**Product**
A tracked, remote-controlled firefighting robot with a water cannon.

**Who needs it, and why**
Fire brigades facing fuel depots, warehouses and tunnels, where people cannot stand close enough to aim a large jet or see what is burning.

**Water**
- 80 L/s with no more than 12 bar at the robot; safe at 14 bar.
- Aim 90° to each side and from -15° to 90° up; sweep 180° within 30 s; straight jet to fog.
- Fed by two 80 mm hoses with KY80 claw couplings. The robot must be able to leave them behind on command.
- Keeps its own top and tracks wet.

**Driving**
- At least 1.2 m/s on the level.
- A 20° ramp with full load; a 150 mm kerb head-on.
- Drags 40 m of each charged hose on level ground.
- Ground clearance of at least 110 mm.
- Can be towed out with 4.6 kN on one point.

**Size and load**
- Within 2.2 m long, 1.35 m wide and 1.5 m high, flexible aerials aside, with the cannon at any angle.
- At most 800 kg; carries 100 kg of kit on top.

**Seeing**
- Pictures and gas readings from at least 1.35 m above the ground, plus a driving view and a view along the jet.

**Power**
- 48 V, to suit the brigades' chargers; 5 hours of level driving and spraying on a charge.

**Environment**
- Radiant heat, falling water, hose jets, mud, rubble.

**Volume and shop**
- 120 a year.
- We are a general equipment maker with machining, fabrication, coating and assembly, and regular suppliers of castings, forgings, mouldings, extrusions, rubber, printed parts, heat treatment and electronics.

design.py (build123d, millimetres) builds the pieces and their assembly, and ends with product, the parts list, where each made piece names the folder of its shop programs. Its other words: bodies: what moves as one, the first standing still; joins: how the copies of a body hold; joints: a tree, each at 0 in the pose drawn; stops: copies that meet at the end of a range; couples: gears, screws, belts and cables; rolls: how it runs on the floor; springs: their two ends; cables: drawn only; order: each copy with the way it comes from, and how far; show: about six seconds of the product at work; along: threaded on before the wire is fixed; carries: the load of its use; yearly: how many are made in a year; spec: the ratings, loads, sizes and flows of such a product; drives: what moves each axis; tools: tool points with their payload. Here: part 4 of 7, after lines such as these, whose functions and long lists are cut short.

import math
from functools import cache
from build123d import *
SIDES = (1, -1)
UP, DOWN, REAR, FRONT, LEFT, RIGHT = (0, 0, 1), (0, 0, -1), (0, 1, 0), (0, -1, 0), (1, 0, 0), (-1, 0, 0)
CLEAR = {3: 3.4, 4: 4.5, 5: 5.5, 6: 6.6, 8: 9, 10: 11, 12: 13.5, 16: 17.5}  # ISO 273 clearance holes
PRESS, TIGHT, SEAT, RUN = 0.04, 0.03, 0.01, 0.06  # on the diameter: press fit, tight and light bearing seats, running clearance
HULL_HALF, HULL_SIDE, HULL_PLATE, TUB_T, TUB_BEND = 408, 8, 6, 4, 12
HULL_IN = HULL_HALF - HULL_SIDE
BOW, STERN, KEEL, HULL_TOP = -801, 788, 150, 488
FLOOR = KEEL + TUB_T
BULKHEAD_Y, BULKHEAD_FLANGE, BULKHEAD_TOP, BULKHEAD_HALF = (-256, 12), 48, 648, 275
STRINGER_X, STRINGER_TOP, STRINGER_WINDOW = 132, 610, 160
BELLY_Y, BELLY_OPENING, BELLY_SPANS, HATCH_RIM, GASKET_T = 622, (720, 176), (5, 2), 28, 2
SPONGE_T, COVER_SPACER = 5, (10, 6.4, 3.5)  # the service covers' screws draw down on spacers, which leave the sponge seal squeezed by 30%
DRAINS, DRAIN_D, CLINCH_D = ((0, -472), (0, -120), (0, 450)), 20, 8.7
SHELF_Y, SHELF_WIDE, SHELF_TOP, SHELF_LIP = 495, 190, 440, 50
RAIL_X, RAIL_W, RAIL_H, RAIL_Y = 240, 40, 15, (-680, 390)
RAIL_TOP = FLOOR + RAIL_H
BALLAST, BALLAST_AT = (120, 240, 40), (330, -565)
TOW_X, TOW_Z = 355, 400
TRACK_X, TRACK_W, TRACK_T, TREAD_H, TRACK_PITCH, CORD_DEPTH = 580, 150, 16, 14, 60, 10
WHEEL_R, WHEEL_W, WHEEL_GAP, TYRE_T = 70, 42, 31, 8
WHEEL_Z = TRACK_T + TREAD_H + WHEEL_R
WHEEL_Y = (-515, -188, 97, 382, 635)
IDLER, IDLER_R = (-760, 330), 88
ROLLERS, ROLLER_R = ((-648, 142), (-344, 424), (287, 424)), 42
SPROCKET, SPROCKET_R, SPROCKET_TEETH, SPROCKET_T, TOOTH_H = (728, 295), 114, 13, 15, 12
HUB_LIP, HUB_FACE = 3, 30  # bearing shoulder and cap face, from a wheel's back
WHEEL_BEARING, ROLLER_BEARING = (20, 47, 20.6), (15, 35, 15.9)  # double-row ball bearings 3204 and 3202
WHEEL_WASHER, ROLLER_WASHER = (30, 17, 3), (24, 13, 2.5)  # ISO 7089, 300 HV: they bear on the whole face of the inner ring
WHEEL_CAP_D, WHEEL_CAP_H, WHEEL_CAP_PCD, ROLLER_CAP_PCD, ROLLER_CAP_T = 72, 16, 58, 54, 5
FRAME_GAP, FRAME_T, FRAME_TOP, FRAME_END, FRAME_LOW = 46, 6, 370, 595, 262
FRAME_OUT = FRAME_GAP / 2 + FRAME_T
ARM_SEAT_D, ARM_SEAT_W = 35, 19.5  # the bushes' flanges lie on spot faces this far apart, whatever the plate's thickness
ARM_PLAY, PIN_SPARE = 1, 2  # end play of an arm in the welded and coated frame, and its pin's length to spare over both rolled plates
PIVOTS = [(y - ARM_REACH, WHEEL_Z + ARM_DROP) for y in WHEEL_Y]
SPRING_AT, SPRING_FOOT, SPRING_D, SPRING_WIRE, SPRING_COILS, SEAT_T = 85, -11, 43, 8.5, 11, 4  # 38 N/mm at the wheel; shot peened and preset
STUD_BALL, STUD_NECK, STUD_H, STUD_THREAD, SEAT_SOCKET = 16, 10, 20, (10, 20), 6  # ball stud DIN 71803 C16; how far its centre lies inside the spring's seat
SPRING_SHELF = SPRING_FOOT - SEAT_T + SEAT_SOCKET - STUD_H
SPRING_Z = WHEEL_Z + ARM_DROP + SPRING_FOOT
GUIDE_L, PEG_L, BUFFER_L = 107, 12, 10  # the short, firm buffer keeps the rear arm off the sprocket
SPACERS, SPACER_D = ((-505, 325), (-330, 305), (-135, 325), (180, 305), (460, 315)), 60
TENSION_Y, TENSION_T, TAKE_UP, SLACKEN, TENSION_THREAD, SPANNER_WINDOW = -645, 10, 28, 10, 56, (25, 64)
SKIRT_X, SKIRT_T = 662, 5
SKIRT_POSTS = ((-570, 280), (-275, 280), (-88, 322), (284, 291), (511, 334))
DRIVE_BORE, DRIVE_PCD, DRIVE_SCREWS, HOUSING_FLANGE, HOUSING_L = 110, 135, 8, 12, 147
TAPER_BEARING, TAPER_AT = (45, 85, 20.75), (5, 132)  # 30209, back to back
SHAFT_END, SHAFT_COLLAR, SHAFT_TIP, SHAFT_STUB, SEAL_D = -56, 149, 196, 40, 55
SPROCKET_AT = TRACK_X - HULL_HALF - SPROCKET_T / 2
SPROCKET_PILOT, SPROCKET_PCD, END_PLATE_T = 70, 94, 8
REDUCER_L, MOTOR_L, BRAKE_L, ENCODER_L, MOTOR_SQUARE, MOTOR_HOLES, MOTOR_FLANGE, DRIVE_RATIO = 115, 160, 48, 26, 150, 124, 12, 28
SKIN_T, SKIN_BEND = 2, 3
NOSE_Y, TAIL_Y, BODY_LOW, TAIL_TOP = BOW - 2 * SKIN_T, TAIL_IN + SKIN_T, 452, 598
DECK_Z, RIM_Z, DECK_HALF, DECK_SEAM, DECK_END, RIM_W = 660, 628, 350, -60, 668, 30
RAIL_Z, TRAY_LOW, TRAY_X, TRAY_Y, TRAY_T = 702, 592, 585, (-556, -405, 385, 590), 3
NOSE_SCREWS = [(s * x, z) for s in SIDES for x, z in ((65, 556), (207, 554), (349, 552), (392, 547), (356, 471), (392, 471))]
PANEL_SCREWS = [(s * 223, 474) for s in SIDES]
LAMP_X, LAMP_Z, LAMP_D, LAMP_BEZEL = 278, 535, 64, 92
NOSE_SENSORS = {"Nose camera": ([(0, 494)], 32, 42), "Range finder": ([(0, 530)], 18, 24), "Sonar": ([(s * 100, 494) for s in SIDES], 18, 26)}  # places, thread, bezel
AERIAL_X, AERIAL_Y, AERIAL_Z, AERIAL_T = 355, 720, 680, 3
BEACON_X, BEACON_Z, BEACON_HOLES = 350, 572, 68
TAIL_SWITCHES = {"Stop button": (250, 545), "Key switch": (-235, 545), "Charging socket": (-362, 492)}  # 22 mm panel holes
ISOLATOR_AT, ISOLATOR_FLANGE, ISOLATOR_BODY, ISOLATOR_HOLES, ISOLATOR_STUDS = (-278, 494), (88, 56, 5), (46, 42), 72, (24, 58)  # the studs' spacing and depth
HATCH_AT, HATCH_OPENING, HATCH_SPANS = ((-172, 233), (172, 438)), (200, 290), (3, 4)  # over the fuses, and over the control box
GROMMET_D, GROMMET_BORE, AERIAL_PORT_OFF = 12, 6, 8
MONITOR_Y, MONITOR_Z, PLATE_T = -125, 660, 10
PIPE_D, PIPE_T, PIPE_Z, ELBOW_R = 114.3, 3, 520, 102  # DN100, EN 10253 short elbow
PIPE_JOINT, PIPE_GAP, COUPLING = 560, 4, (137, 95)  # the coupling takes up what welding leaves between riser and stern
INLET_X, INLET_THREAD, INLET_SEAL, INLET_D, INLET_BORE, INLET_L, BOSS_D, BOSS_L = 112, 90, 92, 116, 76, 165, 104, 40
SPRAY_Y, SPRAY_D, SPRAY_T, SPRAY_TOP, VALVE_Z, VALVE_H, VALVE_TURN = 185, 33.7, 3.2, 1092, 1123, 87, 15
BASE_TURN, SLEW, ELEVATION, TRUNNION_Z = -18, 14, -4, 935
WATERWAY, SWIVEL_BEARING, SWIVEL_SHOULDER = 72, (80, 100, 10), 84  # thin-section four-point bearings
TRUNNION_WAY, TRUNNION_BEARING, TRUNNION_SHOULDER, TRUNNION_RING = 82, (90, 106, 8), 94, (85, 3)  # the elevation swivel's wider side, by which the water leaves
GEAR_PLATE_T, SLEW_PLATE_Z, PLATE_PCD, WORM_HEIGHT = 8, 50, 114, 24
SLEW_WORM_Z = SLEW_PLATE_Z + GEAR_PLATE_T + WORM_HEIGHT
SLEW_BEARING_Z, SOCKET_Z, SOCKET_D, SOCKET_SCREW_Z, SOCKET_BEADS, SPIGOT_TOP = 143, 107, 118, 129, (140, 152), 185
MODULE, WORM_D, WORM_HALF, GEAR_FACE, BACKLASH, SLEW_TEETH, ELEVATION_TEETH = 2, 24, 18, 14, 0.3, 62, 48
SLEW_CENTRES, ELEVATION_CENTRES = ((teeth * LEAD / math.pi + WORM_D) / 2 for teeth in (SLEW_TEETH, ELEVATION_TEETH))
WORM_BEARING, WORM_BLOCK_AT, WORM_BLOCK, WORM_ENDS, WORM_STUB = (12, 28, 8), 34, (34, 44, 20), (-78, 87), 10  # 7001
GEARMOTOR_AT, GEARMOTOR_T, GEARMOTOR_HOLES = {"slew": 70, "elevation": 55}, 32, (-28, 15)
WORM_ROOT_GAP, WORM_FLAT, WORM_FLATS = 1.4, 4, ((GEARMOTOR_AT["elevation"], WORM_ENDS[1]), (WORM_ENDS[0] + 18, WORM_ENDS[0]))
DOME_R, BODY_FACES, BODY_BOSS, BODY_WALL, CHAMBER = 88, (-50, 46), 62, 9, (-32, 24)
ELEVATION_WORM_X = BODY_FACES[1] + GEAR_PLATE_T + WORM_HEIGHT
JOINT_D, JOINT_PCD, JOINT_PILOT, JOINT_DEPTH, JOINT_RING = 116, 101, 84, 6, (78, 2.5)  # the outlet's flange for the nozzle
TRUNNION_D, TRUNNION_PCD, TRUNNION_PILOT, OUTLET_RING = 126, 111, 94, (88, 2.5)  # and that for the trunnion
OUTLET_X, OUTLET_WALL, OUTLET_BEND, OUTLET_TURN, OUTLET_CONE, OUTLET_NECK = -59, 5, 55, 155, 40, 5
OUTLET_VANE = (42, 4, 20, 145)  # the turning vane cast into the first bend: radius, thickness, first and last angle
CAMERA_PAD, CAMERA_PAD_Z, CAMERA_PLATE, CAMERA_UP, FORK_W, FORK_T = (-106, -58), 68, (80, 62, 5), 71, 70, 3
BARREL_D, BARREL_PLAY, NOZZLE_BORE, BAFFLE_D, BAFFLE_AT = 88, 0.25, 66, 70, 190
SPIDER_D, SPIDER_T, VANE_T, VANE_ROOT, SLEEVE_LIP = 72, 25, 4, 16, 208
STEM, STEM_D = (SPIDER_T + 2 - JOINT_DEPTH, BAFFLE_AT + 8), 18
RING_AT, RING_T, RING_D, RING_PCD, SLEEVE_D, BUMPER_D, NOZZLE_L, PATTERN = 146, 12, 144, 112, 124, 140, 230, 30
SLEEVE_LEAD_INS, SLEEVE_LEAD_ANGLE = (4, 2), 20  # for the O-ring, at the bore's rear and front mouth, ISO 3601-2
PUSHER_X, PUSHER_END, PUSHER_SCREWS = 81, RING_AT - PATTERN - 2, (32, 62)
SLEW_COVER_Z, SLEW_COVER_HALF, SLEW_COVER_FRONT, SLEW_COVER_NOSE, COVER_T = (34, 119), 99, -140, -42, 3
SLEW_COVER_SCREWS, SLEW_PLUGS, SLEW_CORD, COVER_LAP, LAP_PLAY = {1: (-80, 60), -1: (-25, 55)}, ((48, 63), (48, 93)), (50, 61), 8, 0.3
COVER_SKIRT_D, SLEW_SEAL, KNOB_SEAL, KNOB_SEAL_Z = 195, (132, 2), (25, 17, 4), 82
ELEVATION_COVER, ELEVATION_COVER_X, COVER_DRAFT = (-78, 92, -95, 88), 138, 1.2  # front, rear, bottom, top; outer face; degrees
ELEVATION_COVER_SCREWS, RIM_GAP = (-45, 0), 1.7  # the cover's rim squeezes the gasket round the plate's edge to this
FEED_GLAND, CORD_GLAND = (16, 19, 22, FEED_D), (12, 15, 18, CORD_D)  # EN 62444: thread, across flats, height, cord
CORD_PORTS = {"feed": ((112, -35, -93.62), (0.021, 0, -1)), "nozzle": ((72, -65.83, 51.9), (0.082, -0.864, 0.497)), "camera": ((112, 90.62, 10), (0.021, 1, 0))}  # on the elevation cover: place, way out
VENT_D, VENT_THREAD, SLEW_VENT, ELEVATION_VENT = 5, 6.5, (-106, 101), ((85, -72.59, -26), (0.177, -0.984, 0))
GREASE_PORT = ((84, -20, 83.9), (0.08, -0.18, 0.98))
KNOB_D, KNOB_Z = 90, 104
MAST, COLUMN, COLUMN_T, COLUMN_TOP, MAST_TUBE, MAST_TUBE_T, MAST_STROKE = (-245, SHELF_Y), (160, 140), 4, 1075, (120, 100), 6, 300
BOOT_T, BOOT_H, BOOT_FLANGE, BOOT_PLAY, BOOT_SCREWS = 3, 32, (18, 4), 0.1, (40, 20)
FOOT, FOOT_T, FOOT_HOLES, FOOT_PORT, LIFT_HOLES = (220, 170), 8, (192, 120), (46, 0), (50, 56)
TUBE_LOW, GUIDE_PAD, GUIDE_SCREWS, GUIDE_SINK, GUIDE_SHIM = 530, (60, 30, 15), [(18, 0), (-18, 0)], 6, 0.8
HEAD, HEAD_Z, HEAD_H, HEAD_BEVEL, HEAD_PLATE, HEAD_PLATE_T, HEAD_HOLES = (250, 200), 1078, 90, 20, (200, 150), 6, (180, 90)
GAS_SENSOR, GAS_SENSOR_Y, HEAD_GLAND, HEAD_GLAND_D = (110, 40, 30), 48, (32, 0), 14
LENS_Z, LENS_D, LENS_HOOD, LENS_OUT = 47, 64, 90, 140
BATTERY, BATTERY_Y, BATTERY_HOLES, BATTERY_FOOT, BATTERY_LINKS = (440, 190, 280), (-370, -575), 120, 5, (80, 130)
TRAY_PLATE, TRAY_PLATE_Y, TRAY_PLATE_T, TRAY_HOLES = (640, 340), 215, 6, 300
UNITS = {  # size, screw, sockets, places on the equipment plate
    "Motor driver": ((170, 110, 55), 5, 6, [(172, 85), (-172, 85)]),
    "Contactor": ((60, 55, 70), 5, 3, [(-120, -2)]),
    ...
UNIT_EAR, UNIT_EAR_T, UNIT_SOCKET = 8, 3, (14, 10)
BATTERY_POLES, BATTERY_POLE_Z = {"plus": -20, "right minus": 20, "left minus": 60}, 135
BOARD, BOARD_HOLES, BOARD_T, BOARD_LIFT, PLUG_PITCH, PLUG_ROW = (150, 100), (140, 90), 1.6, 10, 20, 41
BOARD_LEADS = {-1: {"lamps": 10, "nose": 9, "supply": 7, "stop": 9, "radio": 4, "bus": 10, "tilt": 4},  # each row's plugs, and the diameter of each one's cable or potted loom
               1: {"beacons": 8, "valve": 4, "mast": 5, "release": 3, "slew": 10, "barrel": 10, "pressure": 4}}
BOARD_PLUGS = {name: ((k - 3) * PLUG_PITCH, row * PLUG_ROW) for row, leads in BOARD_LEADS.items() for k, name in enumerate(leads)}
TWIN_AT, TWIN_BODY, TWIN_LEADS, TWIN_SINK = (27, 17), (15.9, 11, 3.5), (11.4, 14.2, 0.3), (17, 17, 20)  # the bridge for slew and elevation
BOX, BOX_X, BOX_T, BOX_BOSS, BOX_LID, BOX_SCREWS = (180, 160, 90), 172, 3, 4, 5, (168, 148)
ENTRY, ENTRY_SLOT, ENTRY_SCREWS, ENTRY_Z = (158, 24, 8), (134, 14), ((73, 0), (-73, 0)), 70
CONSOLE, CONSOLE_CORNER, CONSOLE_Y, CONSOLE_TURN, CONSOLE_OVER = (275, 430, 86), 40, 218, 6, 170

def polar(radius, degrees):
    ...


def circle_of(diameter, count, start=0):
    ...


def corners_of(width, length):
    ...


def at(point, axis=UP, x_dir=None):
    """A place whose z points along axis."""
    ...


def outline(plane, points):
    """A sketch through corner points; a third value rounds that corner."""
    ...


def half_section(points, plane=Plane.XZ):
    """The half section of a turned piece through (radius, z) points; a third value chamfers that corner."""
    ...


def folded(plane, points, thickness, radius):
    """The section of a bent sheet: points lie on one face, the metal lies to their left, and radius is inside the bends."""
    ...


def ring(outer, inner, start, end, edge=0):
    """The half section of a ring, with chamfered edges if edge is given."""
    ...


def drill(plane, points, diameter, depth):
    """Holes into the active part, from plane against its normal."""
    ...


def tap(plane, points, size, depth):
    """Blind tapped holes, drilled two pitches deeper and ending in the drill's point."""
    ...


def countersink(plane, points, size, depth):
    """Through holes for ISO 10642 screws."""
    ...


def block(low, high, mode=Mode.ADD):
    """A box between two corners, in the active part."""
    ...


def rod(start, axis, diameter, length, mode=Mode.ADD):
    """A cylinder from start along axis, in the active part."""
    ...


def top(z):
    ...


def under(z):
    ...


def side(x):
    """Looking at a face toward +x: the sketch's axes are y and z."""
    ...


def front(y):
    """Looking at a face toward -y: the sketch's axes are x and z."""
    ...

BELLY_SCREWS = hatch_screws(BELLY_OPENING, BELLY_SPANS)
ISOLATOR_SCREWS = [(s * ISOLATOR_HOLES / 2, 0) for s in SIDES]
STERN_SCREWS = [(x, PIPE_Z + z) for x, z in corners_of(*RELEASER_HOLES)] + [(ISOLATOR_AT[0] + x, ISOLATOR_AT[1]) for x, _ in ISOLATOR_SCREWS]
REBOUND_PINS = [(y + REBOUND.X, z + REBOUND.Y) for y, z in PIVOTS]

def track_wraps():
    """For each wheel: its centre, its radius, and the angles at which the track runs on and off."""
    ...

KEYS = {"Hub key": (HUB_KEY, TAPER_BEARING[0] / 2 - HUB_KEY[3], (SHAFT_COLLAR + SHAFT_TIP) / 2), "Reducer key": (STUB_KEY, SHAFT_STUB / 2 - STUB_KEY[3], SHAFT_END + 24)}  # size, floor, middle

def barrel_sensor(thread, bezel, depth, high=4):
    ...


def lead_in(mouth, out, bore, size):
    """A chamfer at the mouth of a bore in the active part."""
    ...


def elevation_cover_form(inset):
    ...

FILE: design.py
ELEVATION_COVER_HOLES = [  # start, direction, diameter, depth
    ((ELEVATION_WORM_X, ELEVATION_CENTRES, ELEVATION_COVER[3]), DOWN, KNOB_SEAL[0], 12),
    *[(Vector(place) + Vector(out).normalized(), -Vector(out).normalized(), diameter, 6)
      for (place, out), diameter in zip((*CORD_PORTS.values(), GREASE_PORT, ELEVATION_VENT), (FEED_GLAND[0] + 0.5, CORD_GLAND[0] + 0.5, CORD_GLAND[0] + 0.5, GROMMET_D, CLEAR[VENT_D]))],
    *[((BODY_FACES[1] + GEAR_PLATE_T / 2, y, z), inward, CLEAR[4], 4) for y, inward in zip(ELEVATION_COVER, (REAR, FRONT)) for z in ELEVATION_COVER_SCREWS],
]


def make_elevation_cover():
    with BuildPart() as cover:
        add(elevation_cover_form(0))
        add(elevation_cover_form(COVER_T), mode=Mode.SUBTRACT)
        for hole in ELEVATION_COVER_HOLES:
            rod(*hole, Mode.SUBTRACT)
    return cover.part


def make_knob():
    """The manual override's handwheel; z = 0 is the worm's end."""
    disc = KNOB_Z + WORM_ENDS[0]
    with BuildPart() as knob:
        revolve(half_section([(0, -16), (8.5, -16), (8.5, disc - 4), (KNOB_D / 2, disc), (KNOB_D / 2, disc + 6, 2), (0, disc + 6)]), Axis.Z)
        with BuildSketch(top(disc + 6)):
            SlotOverall(KNOB_D - 14, 20, rotation=40)
        extrude(amount=17, taper=8)
        with BuildSketch():
            Circle(WORM_STUB / 2)
            with Locations((WORM_FLAT + 0.03, 0)):
                Rectangle(4, 12, align=(Align.MIN, Align.CENTER), mode=Mode.SUBTRACT)
        extrude(amount=-16, mode=Mode.SUBTRACT)
        drill(top(disc + 23), [(0, 0)], CLEAR[4], disc + 23)
        drill(top(disc + 23), [(0, 0)], 8, disc + 15)
    return knob.part


# Monitor: outlet and nozzle

def bend_axis(section, hand):
    """The axis that the outlet bends about from this section on, to the left (1) or right (-1)."""
    return Axis(section.origin + Vector(UP).cross(section.z_dir) * hand * OUTLET_BEND, (0, 0, hand))


def bent(section, hand, degrees):
    axis = bend_axis(section, hand)
    return Plane(Pos(axis.position) * Rot(0, 0, hand * degrees) * Pos(-axis.position) * section.location)


OUTLET_START = Plane((OUTLET_X, 0, 0), x_dir=DOWN, z_dir=RIGHT)
CONE_START = bent(OUTLET_START, 1, OUTLET_TURN)
NECK_START = bent(CONE_START.offset(OUTLET_CONE), -1, OUTLET_TURN - 90)
NOZZLE_X, NOZZLE_Y, _ = NECK_START.offset(OUTLET_NECK).origin


def outlet_tube(wall=0, prints=0):
    """Out of the trunnion and round in one wide sweep, through a cone that speeds the water up, and forward."""
    wide, narrow, cone_end = TRUNNION_WAY + 2 * wall, WATERWAY + 2 * wall, CONE_START.offset(OUTLET_CONE)
    with BuildPart(mode=Mode.PRIVATE) as tube:
        with Locations(CONE_START):
            Cone(wide / 2, narrow / 2, OUTLET_CONE, align=(Align.CENTER, Align.CENTER, Align.MIN))
        for section, diameter, hand, degrees in ((OUTLET_START, wide, 1, OUTLET_TURN), (cone_end, narrow, -1, OUTLET_TURN - 90)):
            with BuildSketch(section):
                Circle(diameter / 2)
            revolve(axis=bend_axis(section, hand), revolution_arc=degrees)
        if prints:
            for section, diameter, length in ((OUTLET_START, wide, -prints), (NECK_START, narrow, OUTLET_NECK + prints)):
                with BuildSketch(section):
                    Circle(diameter / 2)
                extrude(amount=length)
    return tube.part


def outlet_core(prints):
    """The waterway, parted by the turning vane."""
    (radius, thickness, first, last), centre = OUTLET_VANE, bend_axis(OUTLET_START, 1).position
    with BuildPart(mode=Mode.PRIVATE) as core:
        add(outlet_tube(prints=prints))
        with BuildSketch():
            with BuildLine(mode=Mode.PRIVATE):
                middle = CenterArc(centre, radius, 90 + first, last - first)
            SlotArc(middle, thickness)
        extrude(amount=TRUNNION_WAY, both=True, mode=Mode.SUBTRACT)
    return core.part


OUTLET_MOUTHS = (at((OUTLET_X, 0, 0), LEFT), at((NOZZLE_X, NOZZLE_Y, 0), FRONT))
OUTLET_FLANGES = ((TRUNNION_D, TRUNNION_PCD, TRUNNION_PILOT), (JOINT_D, JOINT_PCD, JOINT_PILOT))


def outlet_casting(stock=0, pad_stock=0):
    with BuildPart(mode=Mode.PRIVATE) as casting:
        add(outlet_tube(OUTLET_WALL))
        for mouth, (diameter, _, pilot) in zip(OUTLET_MOUTHS, OUTLET_FLANGES):
            revolve(mouth * half_section([(0, stock), (diameter / 2, stock), (diameter / 2, -14), (pilot / 2 - 7, -20), (0, -20)]), Axis(mouth))
        with BuildSketch(top(CAMERA_PAD_Z + pad_stock)):
            with Locations(CAMERA_PAD):
                RectangleRounded(FORK_W - 2 - pad_stock / 14, 44 - pad_stock / 14, 8)
        extrude(amount=-CAMERA_PAD_Z - pad_stock + 12, taper=-2)
    return casting.part


FORK_SCREWS = corners_of(32, 22)


def make_outlet():
    with BuildPart() as outlet:
        add(outlet_casting())
        add(outlet_core(5), mode=Mode.SUBTRACT)
        for mouth, (_, screws, pilot) in zip(OUTLET_MOUTHS, OUTLET_FLANGES):
            drill(Plane(mouth), [(0, 0)], pilot, JOINT_DEPTH)
            lead_in(mouth.position, tuple(Plane(mouth).z_dir), pilot, 0.5)
            tap(Plane(mouth), circle_of(screws, 4, 45), 6, 10)
        tap(top(CAMERA_PAD_Z), [(CAMERA_PAD[0] + x, CAMERA_PAD[1] + y) for x, y in FORK_SCREWS], 6, 12)
    return outlet.part


def make_camera_plate():
    wide, long, thickness = CAMERA_PLATE
    with BuildPart() as plate:
        with BuildSketch():
            RectangleRounded(wide, long, 4)
        extrude(amount=thickness)
        drill(top(thickness), FORK_SCREWS, CLEAR[6], thickness)
    return plate.part


def make_camera_bracket():
    """One of the two that make the camera's fork."""
    half = FORK_W / 2 + FORK_T
    with BuildPart() as bracket:
        extrude(folded(front(22), [(0.25, 0), (half, 0), (half, CAMERA_UP + 14)], FORK_T, 4), 44)
        extrude(outline(side(0), [(-22, 0), (22, 0), (22, 14), (11, CAMERA_UP + 14, 10), (-11, CAMERA_UP + 14, 10), (-22, 14)]), half, mode=Mode.INTERSECT)
        drill(top(FORK_T), FORK_SCREWS[:2], CLEAR[6], FORK_T)
        drill(side(half), [(0, CAMERA_UP)], CLEAR[6], FORK_T)
        drill(side(half), [(0, 27), (0, 49)], 16, FORK_T)
    return bracket.part


def make_monitor_camera():
    """z = 0 is the face that its glass lies on; it looks along z."""
    with BuildPart() as camera:
        revolve(half_section([(0, -84), (30, -84, 6), (30, -18), (35, -18, 1), (35, 8, 3), (25.2, 8), (25.2, 0.5), (0, 0.5)]), Axis.Z)
        rod((-FORK_W / 2, 0, -40), LEFT, 20, FORK_W)
        for s in SIDES:
            rod((s * FORK_W / 2, 0, -40), (-s, 0, 0), 6, 12, Mode.SUBTRACT)
    return camera.part


def make_nozzle_body():
    pilot, barrel, mouth = (JOINT_PILOT - 0.1) / 2, (BARREL_D - BARREL_PLAY) / 2, BAFFLE_AT - 2
    start = 2 - JOINT_DEPTH
    with BuildPart() as body:
        revolve(half_section([(SPIDER_D / 2, start, 0.5), (pilot, start, 0.5), (pilot, 0), (JOINT_D / 2, 0, 0.5), (JOINT_D / 2, 10, 1), (barrel, 10), (barrel, mouth - 18), (barrel - 2.3, mouth - 18), (barrel - 2.3, mouth - 14), (barrel, mouth - 14),
                              (barrel, mouth, 1.5), (NOZZLE_BORE / 2 + 7, mouth), (NOZZLE_BORE / 2, mouth - 7), (NOZZLE_BORE / 2, STEM[0]), (SPIDER_D / 2, STEM[0])]), Axis.Z)
        drill(top(10), circle_of(JOINT_PCD, 4, 45), CLEAR[6], 10)
        tap(Plane((barrel, 0, 0), x_dir=UP, z_dir=LEFT), [(z, 0) for z in PUSHER_SCREWS], 4, 7.2)
    return body.part


def make_spider():
    """Four vanes that straighten the flow and carry the stem; the water presses them against the body's shoulder."""
    with BuildPart() as spider:
        with BuildSketch():
            for turn in (45, -45):
                Rectangle(2 * SPIDER_D, VANE_T, rotation=turn)
            fillet(vertices().sort_by_distance((0, 0, 0))[:4], VANE_ROOT)
            Circle((SPIDER_D + PRESS) / 2, mode=Mode.INTERSECT)
            Circle(CLEAR[10] / 2, mode=Mode.SUBTRACT)
        extrude(amount=SPIDER_T)
    return spider.part


def make_stem():
    with BuildPart() as stem:
        revolve(ring(STEM_D, 0, *STEM, 0.5), Axis.Z)
        tap(under(STEM[0]), [(0, 0)], 10, 22)
        tap(top(STEM[1]), [(0, 0)], 8, 22)
    return stem.part


def make_baffle():
    """Its cone leaves a ring gap equal to a 53 mm bore: 80 l/s at 36 m/s with 10.5 bar at the inlets, and 92 l/s at 41 m/s with 14."""
    with BuildPart() as baffle:
        revolve(half_section([(STEM_D / 2 + 0.05, BAFFLE_AT - 6, 0.5), (12, BAFFLE_AT - 6), (BAFFLE_D / 2, BAFFLE_AT + 8), (BAFFLE_D / 2, NOZZLE_L - 4, 2), (30, NOZZLE_L - 4), (30, NOZZLE_L, 1), (14, NOZZLE_L), (14, NOZZLE_L + 10, 2),
                              (CLEAR[8] / 2, NOZZLE_L + 10), (CLEAR[8] / 2, STEM[1]), (STEM_D / 2 + 0.05, STEM[1])]), Axis.Z)
    return baffle.part


def make_pattern_sleeve():
    """Forward, its bore turns the baffle's sheet of water into a straight jet; drawn back, it lets it out as a fog of 115 degrees."""
    start, end = RING_AT + RING_T, NOZZLE_L - 4
    rear, (behind, ahead), flare = start - 50, SLEEVE_LEAD_INS, math.tan(math.radians(SLEEVE_LEAD_ANGLE))
    bore = [(BARREL_D / 2 + lead * flare, z) for lead, z in ((ahead, SLEEVE_LIP), (0, SLEEVE_LIP - ahead), (0, rear + behind), (behind, rear))]  # the lead-ins' edges are polished round, and the ring is greased
    with BuildPart() as sleeve:
        revolve(half_section([*bore, (50, rear, 2), (50, start), (SLEEVE_D / 2, start, 0.5), (SLEEVE_D / 2, end, 1), (57, end, 0.5), (57, SLEEVE_LIP + 3)]), Axis.Z)
        tap(under(start), circle_of(RING_PCD, 4, 45), 5, 12)
    return sleeve.part


def make_sleeve_ring():
    with BuildPart() as plate:
        with BuildSketch():
            Circle(RING_D / 2)
            with Locations((PUSHER_X - 8, 0)):
                SlotCenterToCenter(16, 26)
        extrude(amount=RING_T)
        drill(top(RING_T), [(0, 0)], 100.6, RING_T)
        drill(top(RING_T), circle_of(RING_PCD, 4, 45), CLEAR[5], RING_T)
        drill(top(RING_T), [(PUSHER_X, 0)], CLEAR[6], RING_T)
    return plate.part


def make_bumper():
    start, end = RING_AT + RING_T, NOZZLE_L - 4
    with BuildPart() as bumper:
        revolve(outline(Plane.XZ, [(SLEEVE_D / 2, start), (BUMPER_D / 2, start, 1), (BUMPER_D / 2, NOZZLE_L, 4), (58, NOZZLE_L, 1), (58, end), (SLEEVE_D / 2, end)]), Axis.Z)
    return bumper.part


PUSHER_MOTOR = at((PUSHER_X, 12, 47), (*polar(1, 122), 0), UP)
PUSHER_FLANGE, PUSHER_FLANGE_SCREWS = PUSHER_MOTOR * Pos(0, 0, 41), circle_of(51, 4)


def make_pattern_actuator():
    """A slanted motor on a screw housing, with a saddle for the nozzle's barrel."""
    with BuildPart() as actuator:
        rod((PUSHER_X, 0, 26), UP, 52, 44)
        rod((PUSHER_X, 0, 70), UP, 36, 34)
        rod((PUSHER_X, 0, 104), UP, 28, PUSHER_END - 104)
        block((38, -12, 24), (PUSHER_X, 12, 70))
        for start, diameter, length in ((0, 40, 36), (36, 58, 5), (41, 44, 42), (83, 48, 24)):
            with BuildSketch(Plane(PUSHER_MOTOR).offset(start)):
                Circle(diameter / 2)
            extrude(amount=length)
        drill(Plane(PUSHER_FLANGE), PUSHER_FLANGE_SCREWS, 3, 5)
        rod((0, 0, 0), UP, BARREL_D - BARREL_PLAY, 140, Mode.SUBTRACT)
        drill(top(PUSHER_END), [(PUSHER_X, 0)], 14.1, 68)
        for z in PUSHER_SCREWS:
            rod((30, 0, z), LEFT, CLEAR[4], 30, Mode.SUBTRACT)
            rod((54, 0, z), LEFT, 8, 70, Mode.SUBTRACT)
    return actuator.part


# Mast

def box_tube(width, depth, wall, start, end):
    with BuildPart(mode=Mode.PRIVATE) as tube:
        with BuildSketch(top(start)):
            RectangleRounded(width, depth, wall + 2)
            RectangleRounded(width - 2 * wall, depth - 2 * wall, 2, mode=Mode.SUBTRACT)
        extrude(amount=end - start)
    return tube.part


def tube_faces(size, z):
    """The middles of a tube's four faces, pointing outward."""
    return [at((x * size[0] / 2, y * size[1] / 2, z), (x, y, 0)) for x, y, _ in (LEFT, RIGHT, REAR, FRONT)]


COLLAR_SEATS, SLIDER_SEATS = tube_faces(COLUMN, COLUMN_TOP - GUIDE_PAD[1] / 2), tube_faces(MAST_TUBE, TUBE_LOW + GUIDE_PAD[1] / 2)
BOOT_SEATS = [face * Pos(s * BOOT_SCREWS[0], 0) for face in tube_faces(COLUMN, DECK_Z + BOOT_SCREWS[1])[:2] for s in SIDES]


def make_mast_foot():
    with BuildPart() as foot:
        with BuildSketch():
            RectangleRounded(*FOOT, 10)
        extrude(amount=FOOT_T)
        drill(top(FOOT_T), corners_of(*FOOT_HOLES), CLEAR[6], FOOT_T)
        countersink(under(0), corners_of(*LIFT_HOLES), 6, FOOT_T)
        drill(top(FOOT_T), [(0, 0), FOOT_PORT], GROMMET_D, FOOT_T)
    return foot.part


def make_mast_column():
    with BuildPart() as column:
        add(box_tube(*COLUMN, COLUMN_T, SHELF_TOP + FOOT_T, COLUMN_TOP))
        for seat in COLLAR_SEATS:
            drill(Plane(seat), GUIDE_SCREWS, CLEAR[5], COLUMN_T)
        for seat in BOOT_SEATS:
            drill(Plane(seat), [(0, 0)], 4, COLUMN_T)
    return column.part


def make_mast_tube():
    with BuildPart() as tube:
        add(box_tube(*MAST_TUBE, MAST_TUBE_T, TUBE_LOW, HEAD_Z))
        for seat in SLIDER_SEATS:
            drill(Plane(seat), GUIDE_SCREWS, 4, MAST_TUBE_T)
    return tube.part


def guide_pad(thickness, hole):
    with BuildPart(mode=Mode.PRIVATE) as pad:
        Box(*GUIDE_PAD[:2], thickness, align=(Align.CENTER, Align.CENTER, Align.MIN))
        drill(top(thickness), GUIDE_SCREWS, hole, thickness)
    return pad.part


def make_mast_collar():
    """One of the four pads in the column's mouth."""
    return guide_pad(GUIDE_PAD[2], 5)


def make_mast_slider():
    """One of the four pads round the tube's foot."""
    with BuildPart() as slider:
        add(guide_pad(GUIDE_PAD[2], CLEAR[4]))
        drill(top(GUIDE_PAD[2]), GUIDE_SCREWS, 8, GUIDE_SINK)
    return slider.part


def make_guide_shim():
    """Under each pad; its thickness is chosen to suit the two extrusions, and leaves 0.2 of play."""
    return guide_pad(GUIDE_SHIM, CLEAR[5])


def make_mast_wiper():
    with BuildPart() as wiper:
        with BuildSketch():
            RectangleRounded(*COLUMN, COLUMN_T + 2)
            RectangleRounded(*MAST_TUBE, MAST_TUBE_T + 2, mode=Mode.SUBTRACT)
        extrude(amount=GASKET_T)
    return wiper.part


def make_mast_boot():
    """Bedded in sealant; it covers the gap between deck and column."""
    with BuildPart() as boot:
        for out, high, mode in ((*BOOT_FLANGE, Mode.ADD), (BOOT_T, BOOT_H, Mode.ADD), (BOOT_PLAY, BOOT_H, Mode.SUBTRACT)):
            with BuildSketch():
                RectangleRounded(COLUMN[0] + 2 * out, COLUMN[1] + 2 * out, COLUMN_T + 2 + out)
            extrude(amount=high, mode=mode)
        for seat in BOOT_SEATS:
            drill(Plane(Pos(0, 0, -DECK_Z) * seat).offset(BOOT_T), [(0, 0)], CLEAR[4], BOOT_T)
    return boot.part


LIFT_L = HEAD_Z - SHELF_TOP - FOOT_T


def make_mast_actuator():
    with BuildPart() as actuator:
        with BuildSketch():
            RectangleRounded(70, 76, 8)
        extrude(amount=40)
        rod((0, 0, 0), UP, 48, 150)
        rod((0, 0, 0), UP, 36, LIFT_L - 20)
        drill(top(LIFT_L), [(0, 0)], 22.1, LIFT_L - 152)
        drill(under(0), corners_of(*LIFT_HOLES), 6, 14)
    return actuator.part


def make_head_plate():
    with BuildPart() as plate:
        with BuildSketch():
            RectangleRounded(*HEAD_PLATE, 8)
        extrude(amount=HEAD_PLATE_T)
        drill(top(HEAD_PLATE_T), [(0, 0)], CLEAR[10], HEAD_PLATE_T)
        drill(top(HEAD_PLATE_T), [HEAD_GLAND], HEAD_GLAND_D, HEAD_PLATE_T)
        drill(top(HEAD_PLATE_T), corners_of(*HEAD_HOLES), CLEAR[4], HEAD_PLATE_T)
        drill(top(HEAD_PLATE_T), [(x, GAS_SENSOR_Y) for x, _ in unit_holes(GAS_SENSOR)], 4, HEAD_PLATE_T)
    return plate.part


def head_form(inset):
    with BuildPart(mode=Mode.PRIVATE) as form:
        extrude(outline(top(inset), [(x * (1 - 2 * inset / HEAD[0]), y * (1 - 2 * inset / HEAD[1])) for x, y in (corners_of(*HEAD)[k] for k in (0, 1, 3, 2))]), HEAD_H - 2 * inset)
        chamfer(form.edges(), HEAD_BEVEL - 0.6 * inset)
        rod((0, 70 - inset, LENS_Z), FRONT, LENS_HOOD - 2 * inset, 70 + LENS_OUT - 2 * inset - 12 * bool(inset))
    return form.part


def make_head():
    with BuildPart() as head:
        add(head_form(0))
        add(head_form(COVER_T), mode=Mode.SUBTRACT)
        for x, y in corners_of(*HEAD_HOLES):
            rod((x, y, HEAD_PLATE_T), UP, 12, HEAD_H - HEAD_PLATE_T - 1)
        with BuildSketch():
            RectangleRounded(HEAD_PLATE[0] + 0.6, HEAD_PLATE[1] + 0.6, 8.3)
        extrude(amount=HEAD_PLATE_T, mode=Mode.SUBTRACT)
        drill(under(HEAD_PLATE_T), corners_of(*HEAD_HOLES), 3.4, 16)
        rod((0, -LENS_OUT, LENS_Z), REAR, LENS_D + 0.4, 20, Mode.SUBTRACT)
        for s in SIDES:
            rod((s * LENS_HOOD / 2, 8 - LENS_OUT, LENS_Z), (-s, 0, 0), CLEAR[4], 15, Mode.SUBTRACT)
            rod((s * LENS_HOOD / 2, 8 - LENS_OUT, LENS_Z), (-s, 0, 0), 8, 5, Mode.SUBTRACT)
        with BuildSketch(front(HEAD[1] / 2)):
            with GridLocations(16, 0, 11, 1):
                with Locations((0, HEAD_H / 2)):
                    SlotOverall(36, 5, rotation=90)
        extrude(amount=COVER_T, mode=Mode.SUBTRACT)  # air for the gas sensors
    return head.part


def make_mast_camera():
    with BuildPart() as camera:
        add(barrel_sensor(LENS_D, LENS_D + 8, 110))
        for s in SIDES:
            rod((s * LENS_D / 2, 0, -8), (-s, 0, 0), 4, 10, Mode.SUBTRACT)
    return camera.part


# Electrics

def make_battery():
    with BuildPart() as battery:
        with BuildSketch():
            RectangleRounded(*BATTERY[:2], 10)
        extrude(amount=BATTERY[2])
        with BuildSketch():
            RectangleRounded(2 * RAIL_X + RAIL_W, BATTERY[1] - 30, 8)
        extrude(amount=BATTERY_FOOT)
        for x in BATTERY_LINKS:
            rod((x, 0, BATTERY[2]), UP, 24, 10)  # for the cables that put two in parallel
        for s in SIDES:
            extrude(outline(side(s * 180 - 6), [(y, BATTERY[2] + z) for y, z in ((-60, 0), (-60, 34), (60, 34), (60, 0), (50, 0), (50, 26), (-50, 26), (-50, 0))]), 12)  # handle
        for x in BATTERY_POLES.values():
            rod((x, BATTERY[1] / 2, BATTERY_POLE_Z), REAR, 24, 8)
        drill(top(BATTERY_FOOT), corners_of(2 * RAIL_X, BATTERY_HOLES), CLEAR[8], BATTERY_FOOT)
    return battery.part


def unit_holes(size):
    return [(s * (size[0] / 2 + UNIT_EAR), 0) for s in SIDES]


def unit_sockets(size, count):
    return [((k + 0.5 - count / 2) * size[0] / count * 0.9, 0, size[2]) for k in range(count)]


def boxed_unit(size, screw, sockets):
    """A sealed case with a screw ear at each end and a row of keyed sockets on top."""
    with BuildPart() as unit:
        with BuildSketch():
            RectangleRounded(*size[:2], 4)
        extrude(amount=size[2])
        chamfer(unit.edges().group_by(Axis.Z)[-1], 2)
        for foot in unit_sockets(size, sockets):
            rod(foot, UP, *UNIT_SOCKET)
        with BuildSketch():
            RectangleRounded(size[0] + 4 * UNIT_EAR - 2, 22, 4)
        extrude(amount=UNIT_EAR_T)
        drill(top(UNIT_EAR_T), unit_holes(size), CLEAR[screw], UNIT_EAR_T)
    return unit.part


def make_isolator():
    """On the stern, where the crew reaches it without tools; its two studs lie inside the hull. z points out."""
    (wide, high, thick), (spacing, depth) = ISOLATOR_FLANGE, ISOLATOR_STUDS
    with BuildPart() as switch:
        with BuildSketch():
            RectangleRounded(wide, high, 12)
        extrude(amount=thick)
        rod((0, 0, 14), DOWN, ISOLATOR_BODY[0], ISOLATOR_BODY[1] + 14)
        for s in SIDES:
            rod((s * spacing / 2, 0, 0), DOWN, 16, depth)
        drill(top(thick), ISOLATOR_SCREWS, CLEAR[6], thick)
        drill(top(14), [(0, 0)], 12 + RUN, 24)
    return switch.part


def make_isolator_handle():
    with BuildPart() as handle:
        revolve(half_section([(0, -10), (6, -10), (6, 14), (20, 14), (20, 19, 1), (0, 19)]), Axis.Z)
        with BuildSketch(top(19)):
            SlotOverall(48, 12, rotation=90)
        extrude(amount=20)
        drill(side(6), [(14, 29)], 8, 12)  # for a padlock
    return handle.part


def make_equipment_plate():
    with BuildPart() as plate:
        with BuildSketch():
            RectangleRounded(*TRAY_PLATE, 10)
        extrude(amount=TRAY_PLATE_T)
        face = top(TRAY_PLATE_T)
        drill(face, corners_of(2 * RAIL_X, TRAY_HOLES), CLEAR[8], TRAY_PLATE_T)
        for size, screw, _, places in UNITS.values():
            drill(face, [(x + dx, y + dy) for x, y in places for dx, dy in unit_holes(size)], screw, TRAY_PLATE_T)
    return plate.part


ENTRY_SEATS = [at((0, row * BOX[1] / 2, ENTRY_Z), (0, row, 0)) for row in BOARD_LEADS]


def make_control_box():
    with BuildPart() as case:
        with BuildSketch():
            RectangleRounded(*BOX[:2], 6)
        extrude(amount=BOX[2])
        with BuildSketch(top(BOX_T)):
            Rectangle(BOX[0] - 2 * BOX_T, BOX[1] - 2 * BOX_T)
            with Locations(*corners_of(*BOX_SCREWS)):
                RectangleRounded(10, 10, 3, mode=Mode.SUBTRACT)
        extrude(amount=BOX[2], mode=Mode.SUBTRACT)
        for x, y in corners_of(*BOARD_HOLES):
            rod((x, y, BOX_T), UP, 8, BOX_BOSS)
        with BuildSketch():
            RectangleRounded(BOX[0] + 4 * UNIT_EAR - 2, 60, 4)
        extrude(amount=UNIT_EAR_T)
        drill(top(UNIT_EAR_T), unit_holes(BOX), CLEAR[5], UNIT_EAR_T)
        drill(top(BOX_T + BOX_BOSS), corners_of(*BOARD_HOLES), 3, 5.5)
        drill(top(BOX[2]), corners_of(*BOX_SCREWS), 4, 12)
        for wall in ENTRY_SEATS:
            with BuildSketch(Plane(wall)):
                RectangleRounded(*ENTRY_SLOT, 3)
            extrude(amount=-BOX_T, mode=Mode.SUBTRACT)
            drill(Plane(wall), ENTRY_SCREWS, 4, BOX_T)
    return case.part


def make_box_lid():
    with BuildPart() as lid:
        with BuildSketch():
            RectangleRounded(*BOX[:2], 6)
        extrude(amount=BOX_LID)
        chamfer(lid.edges().group_by(Axis.Z)[-1], 1)
        drill(top(BOX_LID), corners_of(*BOX_SCREWS), CLEAR[4], BOX_LID)
    return lid.part


def make_cable_entry(row):
    """A split frame with a rubber insert for each cable, so that the plugs need not pass it."""
    with BuildPart() as entry:
        with BuildSketch():
            RectangleRounded(*ENTRY[:2], 4)
        extrude(amount=ENTRY[2])
        drill(top(ENTRY[2]), ENTRY_SCREWS, CLEAR[4], ENTRY[2])
        for name, diameter in BOARD_LEADS[row].items():
            drill(top(ENTRY[2]), [(BOARD_PLUGS[name][0], 0)], diameter + 0.4, ENTRY[2])
    return entry.part


def make_control_board():
    with BuildPart() as board:
        with BuildSketch():
            Rectangle(*BOARD)
        extrude(amount=BOARD_T)
        drill(top(BOARD_T), corners_of(*BOARD_HOLES), 3.2, BOARD_T)
    return board.part


def make_twin_bridge():
    with BuildPart() as chip:
        for size in (TWIN_BODY, TWIN_LEADS):
            Box(*size, align=(Align.CENTER, Align.CENTER, Align.MIN))
    return chip.part


def make_bridge_sink():
    with BuildPart() as sink:
        Box(*TWIN_SINK, align=(Align.CENTER, Align.CENTER, Align.MIN))
        with BuildSketch(top(3)):
            with GridLocations(4, 0, 4, 1):
                Rectangle(3, TWIN_SINK[1])
        extrude(amount=TWIN_SINK[2], mode=Mode.SUBTRACT)
    return sink.part


def make_board_post():
    with BuildPart() as post:
        with BuildSketch():
            RegularPolygon(2.75, 6, major_radius=False)
        extrude(amount=BOARD_LIFT)
        rod((0, 0, 0), DOWN, 3, 5)
        drill(top(BOARD_LIFT), [(0, 0)], 3, 7)
    return post.part


# Console: its aerials point to -x

STICKS = [(-45, s * 165) for s in SIDES]
SCREEN, SCREEN_BED = (170, 215), 2
CONSOLE_GROOVE = (123, 230, 9)  # on each side of the screen: place, length, width


def make_console_case():
    wide, long, high = CONSOLE
    with BuildPart() as case:
        with BuildSketch(top(2)):
            RectangleRounded(wide - 6, long - 6, CONSOLE_CORNER - 3)
        extrude(amount=high - 2)
        with BuildSketch(top(high)):
            Rectangle(*(size + 2 * SCREEN_BED for size in SCREEN))
        extrude(amount=-2 - SCREEN_BED, mode=Mode.SUBTRACT)
        with BuildSketch(top(high)):
            with Locations(*[(0, s * CONSOLE_GROOVE[0]) for s in SIDES]):
                SlotOverall(*CONSOLE_GROOVE[1:])
        extrude(amount=-4, mode=Mode.SUBTRACT)
    return case.part


def make_console_guard():
    """Rubber corners, joined by a sole and a rail over each end."""
    wide, long, high = CONSOLE
    with BuildPart() as guard:
        with BuildSketch():
            RectangleRounded(wide, long, CONSOLE_CORNER)
        extrude(amount=high + 4)
        with BuildSketch(top(2)):
            RectangleRounded(wide - 6, long - 6, CONSOLE_CORNER - 3)
        extrude(amount=high + 2, mode=Mode.SUBTRACT)
        block((-wide, -long / 2 + 85, 8), (wide, long / 2 - 85, high + 4), Mode.SUBTRACT)
        block((-wide / 2 + 55, -long, 12), (wide / 2 - 55, long, high - 6), Mode.SUBTRACT)
    return guard.part


def make_console_screen_bed():
    with BuildPart() as bed:
        with BuildSketch(top(-SCREEN_BED)):
            Rectangle(*(size + 2 * SCREEN_BED for size in SCREEN))
        extrude(amount=SCREEN_BED + 2.5)
        add(make_console_screen(), mode=Mode.SUBTRACT)
    return bed.part


def make_console_screen():
    with BuildPart() as screen:
        Box(*SCREEN, 2.5, align=(Align.CENTER, Align.CENTER, Align.MIN))
    return screen.part


def make_console_stick():
    with BuildPart() as stick:
        revolve(half_section([(0, 0), (19, 0), (19, 5), (11, 12), (6, 14), (6, 22), (13, 24), (13, 46, 3), (0, 46)]), Axis.Z)
    return stick.part


def make_console_stop():
    with BuildPart() as button:
        revolve(half_section([(0, 0), (9, 0), (9, 8), (14, 8), (14, 17, 2), (0, 17)]), Axis.Z)
    return button.part

def make_console_aerial():
    """Bent up at its knuckle."""
    with BuildPart() as aerial:
        revolve(half_section([(0, 0), (8, 0), (8, 40), (5, 44), (5, 52), (0, 52)]), Axis.Z)
        knuckle = Plane(Pos(0, 0, 48) * Rot(14, 0, 0))
        revolve(half_section([(0, 0), (4.5, 0), (4.5, 8), (7, 10), (6, 168, 2), (0, 168)], Plane(knuckle.origin, x_dir=LEFT, z_dir=-knuckle.y_dir)), Axis(knuckle.origin, knuckle.z_dir))
    return aerial.part


def make_console_strap():
    wide, long, _ = CONSOLE
    with BuildPart() as strap:
        path = [(-wide / 2 + 40, -long / 2), (-wide / 2 + 15, -long / 2 - 30), (-wide / 2 + 60, -long / 2 - 125), (wide / 2 - 45, -long / 2 - 185), (wide / 2 - 30, -long / 2 - 60), (wide / 2 - 42, -long / 2)]
        extrude(folded(top(8), path, 2.5, 25), 34)
        block((-wide / 2, -long / 2, 0), (wide / 2, 0, 60), Mode.SUBTRACT)
    return strap.part


# Where every copy stands. The left side comes first.

def lift(places, z):
    return [place * Pos(0, 0, z) for place in places]


def flipped(places, z=0):
    return [place * Pos(0, 0, z) * Rot(0, 180, 0) for place in places]


def spread(places, points, z=0):
    return [place * Pos(*point, z) for place in places for point in points]


def outward(x, points):
    """On both sides, pointing away from the hull."""
    return [at((s * x, *point), (s, 0, 0)) for s in SIDES for point in points]


def twins(points):
    """The backs of the two wheels on each axle."""
    return [at((s * TRACK_X + k * WHEEL_GAP, *point), (k, 0, 0)) for s in SIDES for point in points for k in SIDES]


def on_frames(x, points):
    return [Pos(s * (TRACK_X + x), *point) for s in SIDES for point in points]


HERE = Location()
AXLES = [(y, WHEEL_Z) for y in WHEEL_Y]
ROAD, IDLERS, SMALL = twins(AXLES), twins([IDLER]), twins(ROLLERS)
LARGE = ROAD + IDLERS
TOOTH = (0, *polar(1, track_wraps()[0][2]))
HOUSINGS = outward(HULL_HALF, [SPROCKET])
SHAFTS = [at((s * HULL_HALF, *SPROCKET), (s, 0, 0), TOOTH) for s in SIDES]
REDUCERS = [at((s * HULL_IN, *SPROCKET), (-s, 0, 0), (0, -s, 0)) for s in SIDES]
MOTORS = lift(REDUCERS, REDUCER_L)
TAPERS = [place for housing in HOUSINGS for place in flipped([housing], TAPER_AT[0] + TAPER_BEARING[2]) + lift([housing], TAPER_AT[1] - TAPER_BEARING[2])]
TENSIONERS = [at((s * TRACK_X, TENSION_Y, IDLER[1]), REAR, RIGHT) for s in SIDES]
INLETS = [at((s * INLET_X, STERN, PIPE_Z), REAR, RIGHT) for s in SIDES]
RELEASER = at((0, STERN, PIPE_Z), REAR, RIGHT)
ISOLATOR = at((ISOLATOR_AT[0], STERN, ISOLATOR_AT[1]), REAR)
PIPE_END = at((0, PIPE_JOINT, PIPE_Z), REAR, RIGHT)
VALVE = Pos(0, SPRAY_Y, VALVE_Z) * Rot(0, 0, VALVE_TURN)
BASE = Pos(0, MONITOR_Y, MONITOR_Z) * Rot(0, 0, BASE_TURN)
TURRET = Pos(0, MONITOR_Y, TRUNNION_Z) * Rot(0, 0, SLEW)
BARREL = TURRET * Rot(-ELEVATION, 0, 0)
TRUNNION, NOZZLE = BARREL * at((0, 0, 0), LEFT), BARREL * OUTLET_MOUTHS[1]
GEAR_PLATES = [BASE * Pos(0, 0, SLEW_PLATE_Z), TURRET * at((BODY_FACES[1], 0, 0), LEFT)]
WORM_SEATS = [plate * at((centres, 0, GEAR_PLATE_T + WORM_HEIGHT), FRONT) for plate, centres in zip(GEAR_PLATES, (SLEW_CENTRES, ELEVATION_CENTRES))]
WORMS = [seat * Rot(0, 0, turn) for seat, turn in zip(WORM_SEATS, ((SLEW - BASE_TURN) * SLEW_TEETH, -ELEVATION * ELEVATION_TEETH))]
WORM_WHEELS = [BASE * Pos(0, 0, SLEW_WORM_Z) * Rot(0, 0, SLEW - BASE_TURN), TRUNNION * Pos(0, 0, ELEVATION_WORM_X)]
WORM_BLOCKS = [place for seat in WORM_SEATS for place in lift([seat], WORM_BLOCK_AT) + flipped([seat], -WORM_BLOCK_AT)]
GEARMOTORS = [seat * Pos(0, 0, z) for seat, z in zip(WORM_SEATS, GEARMOTOR_AT.values())]
SWIVELS = [BASE * Pos(0, 0, SLEW_BEARING_Z + k * SWIVEL_BEARING[2]) for k in range(2)] + lift([TRUNNION], BODY_FACES[1] - SWIVEL_BEARING[2])
MONITOR_PLUGS = [BASE * at((x, SLEW_COVER_HALF, z), REAR) for x, z in SLEW_PLUGS]
FEED_GLANDS = [BASE * Pos(*SLEW_CORD, SLEW_COVER_Z[1]) * Rot(0, 0, 20), TURRET * at(*CORD_PORTS["feed"])]
CASE_VENTS = [BASE * at((SLEW_COVER_HALF, *SLEW_VENT), LEFT), TURRET * at(*ELEVATION_VENT)]
CORD_GLANDS = [TURRET * at(*CORD_PORTS[name]) for name in ("nozzle", "camera")]
OVERRIDES = [worm * Pos(0, 0, WORM_ENDS[0]) * Rot(180, 0, 0) for worm in WORMS]
FORK = BARREL * Pos(*CAMERA_PAD, CAMERA_PAD_Z + CAMERA_PLATE[2])
CAMERA = FORK * at((0, -40, CAMERA_UP), FRONT)
FOOT_PLACE, HEAD_PLACE = Pos(*MAST, SHELF_TOP), Pos(*MAST, HEAD_Z)
COLLARS, SLIDERS = ([Pos(*MAST) * seat for seat in seats] for seats in (COLLAR_SEATS, SLIDER_SEATS))
MAST_CAMERA = HEAD_PLACE * at((0, -LENS_OUT, LENS_Z), FRONT)
EQUIPMENT = Pos(0, TRAY_PLATE_Y, RAIL_TOP + TRAY_PLATE_T)
BATTERIES = [Pos(0, y, RAIL_TOP) for y in BATTERY_Y]
CONTROL_BOX = Pos(BOX_X, SHELF_Y, SHELF_TOP) * Rot(0, 0, 180)
BOARD_SEAT, ENTRIES = lift([CONTROL_BOX], BOX_T + BOX_BOSS), [CONTROL_BOX * seat for seat in ENTRY_SEATS]
BELLY, HATCHES = at((0, BELLY_Y, KEEL), DOWN), spread([HERE], HATCH_AT, DECK_Z)
TOW_EYES = [at((s * TOW_X, BOW, TOW_Z), FRONT) for s in SIDES]
LAMPS = [at((s * LAMP_X, NOSE_Y, LAMP_Z), FRONT) for s in SIDES]
SENSORS = {name: [at((x, NOSE_Y + SKIN_T, z), FRONT) for x, z in places] for name, (places, _, _) in NOSE_SENSORS.items()}
SWITCHES = {name: [at((x, TAIL_Y, z), REAR)] for name, (x, z) in TAIL_SWITCHES.items()}
BEACONS = [Pos(s * BEACON_X, TAIL_Y, BEACON_Z) for s in SIDES]
AERIALS = [Pos(s * AERIAL_X, AERIAL_Y, AERIAL_Z) for s in SIDES]
CONSOLE_REACH = sum((size / 2 - CONSOLE_CORNER) * part for size, part in zip(CONSOLE, polar(1, CONSOLE_TURN))) + CONSOLE_CORNER
DESK = Pos(DECK_HALF, CONSOLE_Y, DECK_Z) * Rot(0, math.degrees(math.asin((DECK_Z - RIM_Z - TRAY_T) / CONSOLE_OVER)), 0) * Pos(CONSOLE_OVER - CONSOLE_REACH, 0, 0) * Rot(0, 0, CONSOLE_TURN)


def unit_screws(size):
    return [EQUIPMENT * Pos(x + dx, y + dy, UNIT_EAR_T) for case, screw, _, places in UNITS.values() if screw == size for x, y in places for dx, dy in unit_holes(case)]


PLACE = {
    "Hull tub": [HERE], "Hull side": [Pos(s * (HULL_HALF - HULL_SIDE / 2), 0, 0) for s in SIDES],
    "Bulkhead": [Pos(0, y, 0) * Rot(0, 0, turn) for y, turn in zip(BULKHEAD_Y, (0, 180))],
    "Mast shelf": [Pos(0, SHELF_Y, SHELF_TOP)], "Floor rail": [Pos(s * RAIL_X, 0, FLOOR) for s in SIDES],
    "Ballast bar": [Pos(s * BALLAST_AT[0], BALLAST_AT[1], FLOOR) for s in SIDES],
    "Stringer": [Pos(s * STRINGER_X, 0, FLOOR) for s in SIDES], "Drain plug": spread([HERE], DRAINS, FLOOR),
    "Tow beam": [Pos(0, BOW + TUB_T, TOW_Z)], "Tow eye": TOW_EYES, "Tow eye plate": flipped(TOW_EYES, -TUB_T - HULL_PLATE), "Tow eye nut": flipped(TOW_EYES, -TUB_T - HULL_PLATE - END_PLATE_T),
    "Hull nut": [at((x, BOW + TUB_T, z), REAR) for x, z in NOSE_SCREWS + PANEL_SCREWS] + [at((x, STERN - TUB_T, z), FRONT) for x, z in STERN_SCREWS] + flipped(spread([BELLY], BELLY_SCREWS, -TUB_T)),
    "Belly gasket": [BELLY], "Belly spacer": spread([BELLY], BELLY_SCREWS), "Belly cover": lift([BELLY], COVER_SPACER[2]), "Belly screw": spread([BELLY], BELLY_SCREWS, COVER_SPACER[2] + TUB_T),

    "Frame inner plate": on_frames(FRAME_T / 2 - FRAME_OUT, [(0, 0)]), "Frame outer plate": on_frames(FRAME_OUT - FRAME_T / 2, [(0, 0)]),
    "Frame top": on_frames(0, [(0, FRAME_TOP - FRAME_T)]), "Tension plate": TENSIONERS,
    "Frame spacer": outward(HULL_HALF, SPACERS), "Backing plate": flipped(outward(HULL_IN, SPACERS)), "Frame bolt": flipped(outward(HULL_IN, SPACERS), -END_PLATE_T),
    "Skirt post": outward(TRACK_X + FRAME_OUT, SKIRT_POSTS), "Skirt screw": outward(SKIRT_X + SKIRT_T, SKIRT_POSTS),
    "Skirt": [Pos(s * (SKIRT_X + SKIRT_T / 2), 0, 0) for s in SIDES],
    "Tension block": [place * Rot(0, 0, -90) for place in outward(TRACK_X, [IDLER])],
    "Tension rod": lift(TENSIONERS, TENSION_T), "Tension nut": flipped(TENSIONERS), "Rebound pin": outward(TRACK_X, REBOUND_PINS),
    "Wheel arm": on_frames(0, PIVOTS), "Arm pin": outward(TRACK_X, PIVOTS), "Pin circlip": flipped(outward(TRACK_X, PIVOTS), -FRAME_OUT - PIN_SPARE - 0.05),
    "Pin shim": flipped(outward(TRACK_X, PIVOTS), -FRAME_OUT), "Arm bush": lift(twins(PIVOTS), ARM_SEAT_W / 2 - WHEEL_GAP),
    "Ball stud": on_frames(0, [(y + SPRING_AT, z + SPRING_SHELF + STUD_H) for y, z in PIVOTS]), "Spring seat": on_frames(0, [(y + SPRING_AT, SPRING_Z - SEAT_T) for y, _ in PIVOTS]),
    "Spring": on_frames(0, [(y + SPRING_AT, SPRING_Z) for y, _ in PIVOTS]),
    "Spring guide": flipped(on_frames(0, [(y + SPRING_AT, FRAME_TOP - FRAME_T) for y, _ in PIVOTS])),
    "Bump stop": flipped(on_frames(0, [(y + SPRING_AT, FRAME_TOP - FRAME_T - SEAT_T - GUIDE_L) for y, _ in PIVOTS])),
    "Wheel axle": outward(TRACK_X, AXLES), "Idler axle": outward(TRACK_X, [IDLER]), "Roller axle": outward(TRACK_X, ROLLERS),
    "Road wheel": ROAD, "Tyre": ROAD, "Idler": IDLERS, "Roller": SMALL,
    "Wheel bearing inner": lift(LARGE, HUB_LIP), "Wheel bearing outer": lift(LARGE, HUB_LIP), "Wheel washer": lift(LARGE, HUB_LIP + WHEEL_BEARING[2]), "Wheel nut": lift(LARGE, HUB_LIP + WHEEL_BEARING[2] + WHEEL_WASHER[2]),
    "Wheel cap": lift(LARGE, HUB_FACE), "Wheel cap screw": spread(LARGE, circle_of(WHEEL_CAP_PCD, 4), HUB_FACE + WHEEL_CAP_H),
    "Roller bearing inner": lift(SMALL, HUB_LIP), "Roller bearing outer": lift(SMALL, HUB_LIP), "Roller washer": lift(SMALL, HUB_LIP + ROLLER_BEARING[2]), "Roller nut": lift(SMALL, HUB_LIP + ROLLER_BEARING[2] + ROLLER_WASHER[2]),
    "Roller cap": lift(SMALL, WHEEL_W - ROLLER_CAP_T), "Roller cap screw": spread(SMALL, circle_of(ROLLER_CAP_PCD, 3, 90), WHEEL_W),
    "Track": on_frames(0, [(0, 0)]),

    "Bearing housing": HOUSINGS, "Housing O-ring": lift(HOUSINGS, -3), "Housing screw": spread(HOUSINGS, circle_of(DRIVE_PCD, DRIVE_SCREWS, 22.5), HOUSING_FLANGE),
    "Taper cup": TAPERS, "Taper cone": TAPERS, "Shaft seal": lift(HOUSINGS, HOUSING_L - 10), "Drive shaft": SHAFTS, "Shaft lock nut": flipped(SHAFTS, TAPER_AT[0]),
    **{name: [shaft * Pos(floor, 0, middle) for shaft in SHAFTS] for name, (_, floor, middle) in KEYS.items()},
    "Sprocket hub": SHAFTS, "Sprocket": lift(SHAFTS, SPROCKET_AT), "Sprocket screw": spread(SHAFTS, circle_of(SPROCKET_PCD, 6), SPROCKET_AT + SPROCKET_T),
    "End plate": lift(SHAFTS, SHAFT_TIP + 1), "End plate screw": lift(SHAFTS, SHAFT_TIP + 1 + END_PLATE_T),
    "Reducer housing": REDUCERS, "Reducer output": [at((s * HULL_IN, *SPROCKET), (-s, 0, 0), TOOTH) for s in SIDES], "Reducer input": REDUCERS,
    "Motor housing": MOTORS, "Motor stator": MOTORS, "Motor rotor": MOTORS, "Motor brake": lift(MOTORS, MOTOR_L), "Motor encoder": lift(MOTORS, MOTOR_L + BRAKE_L),
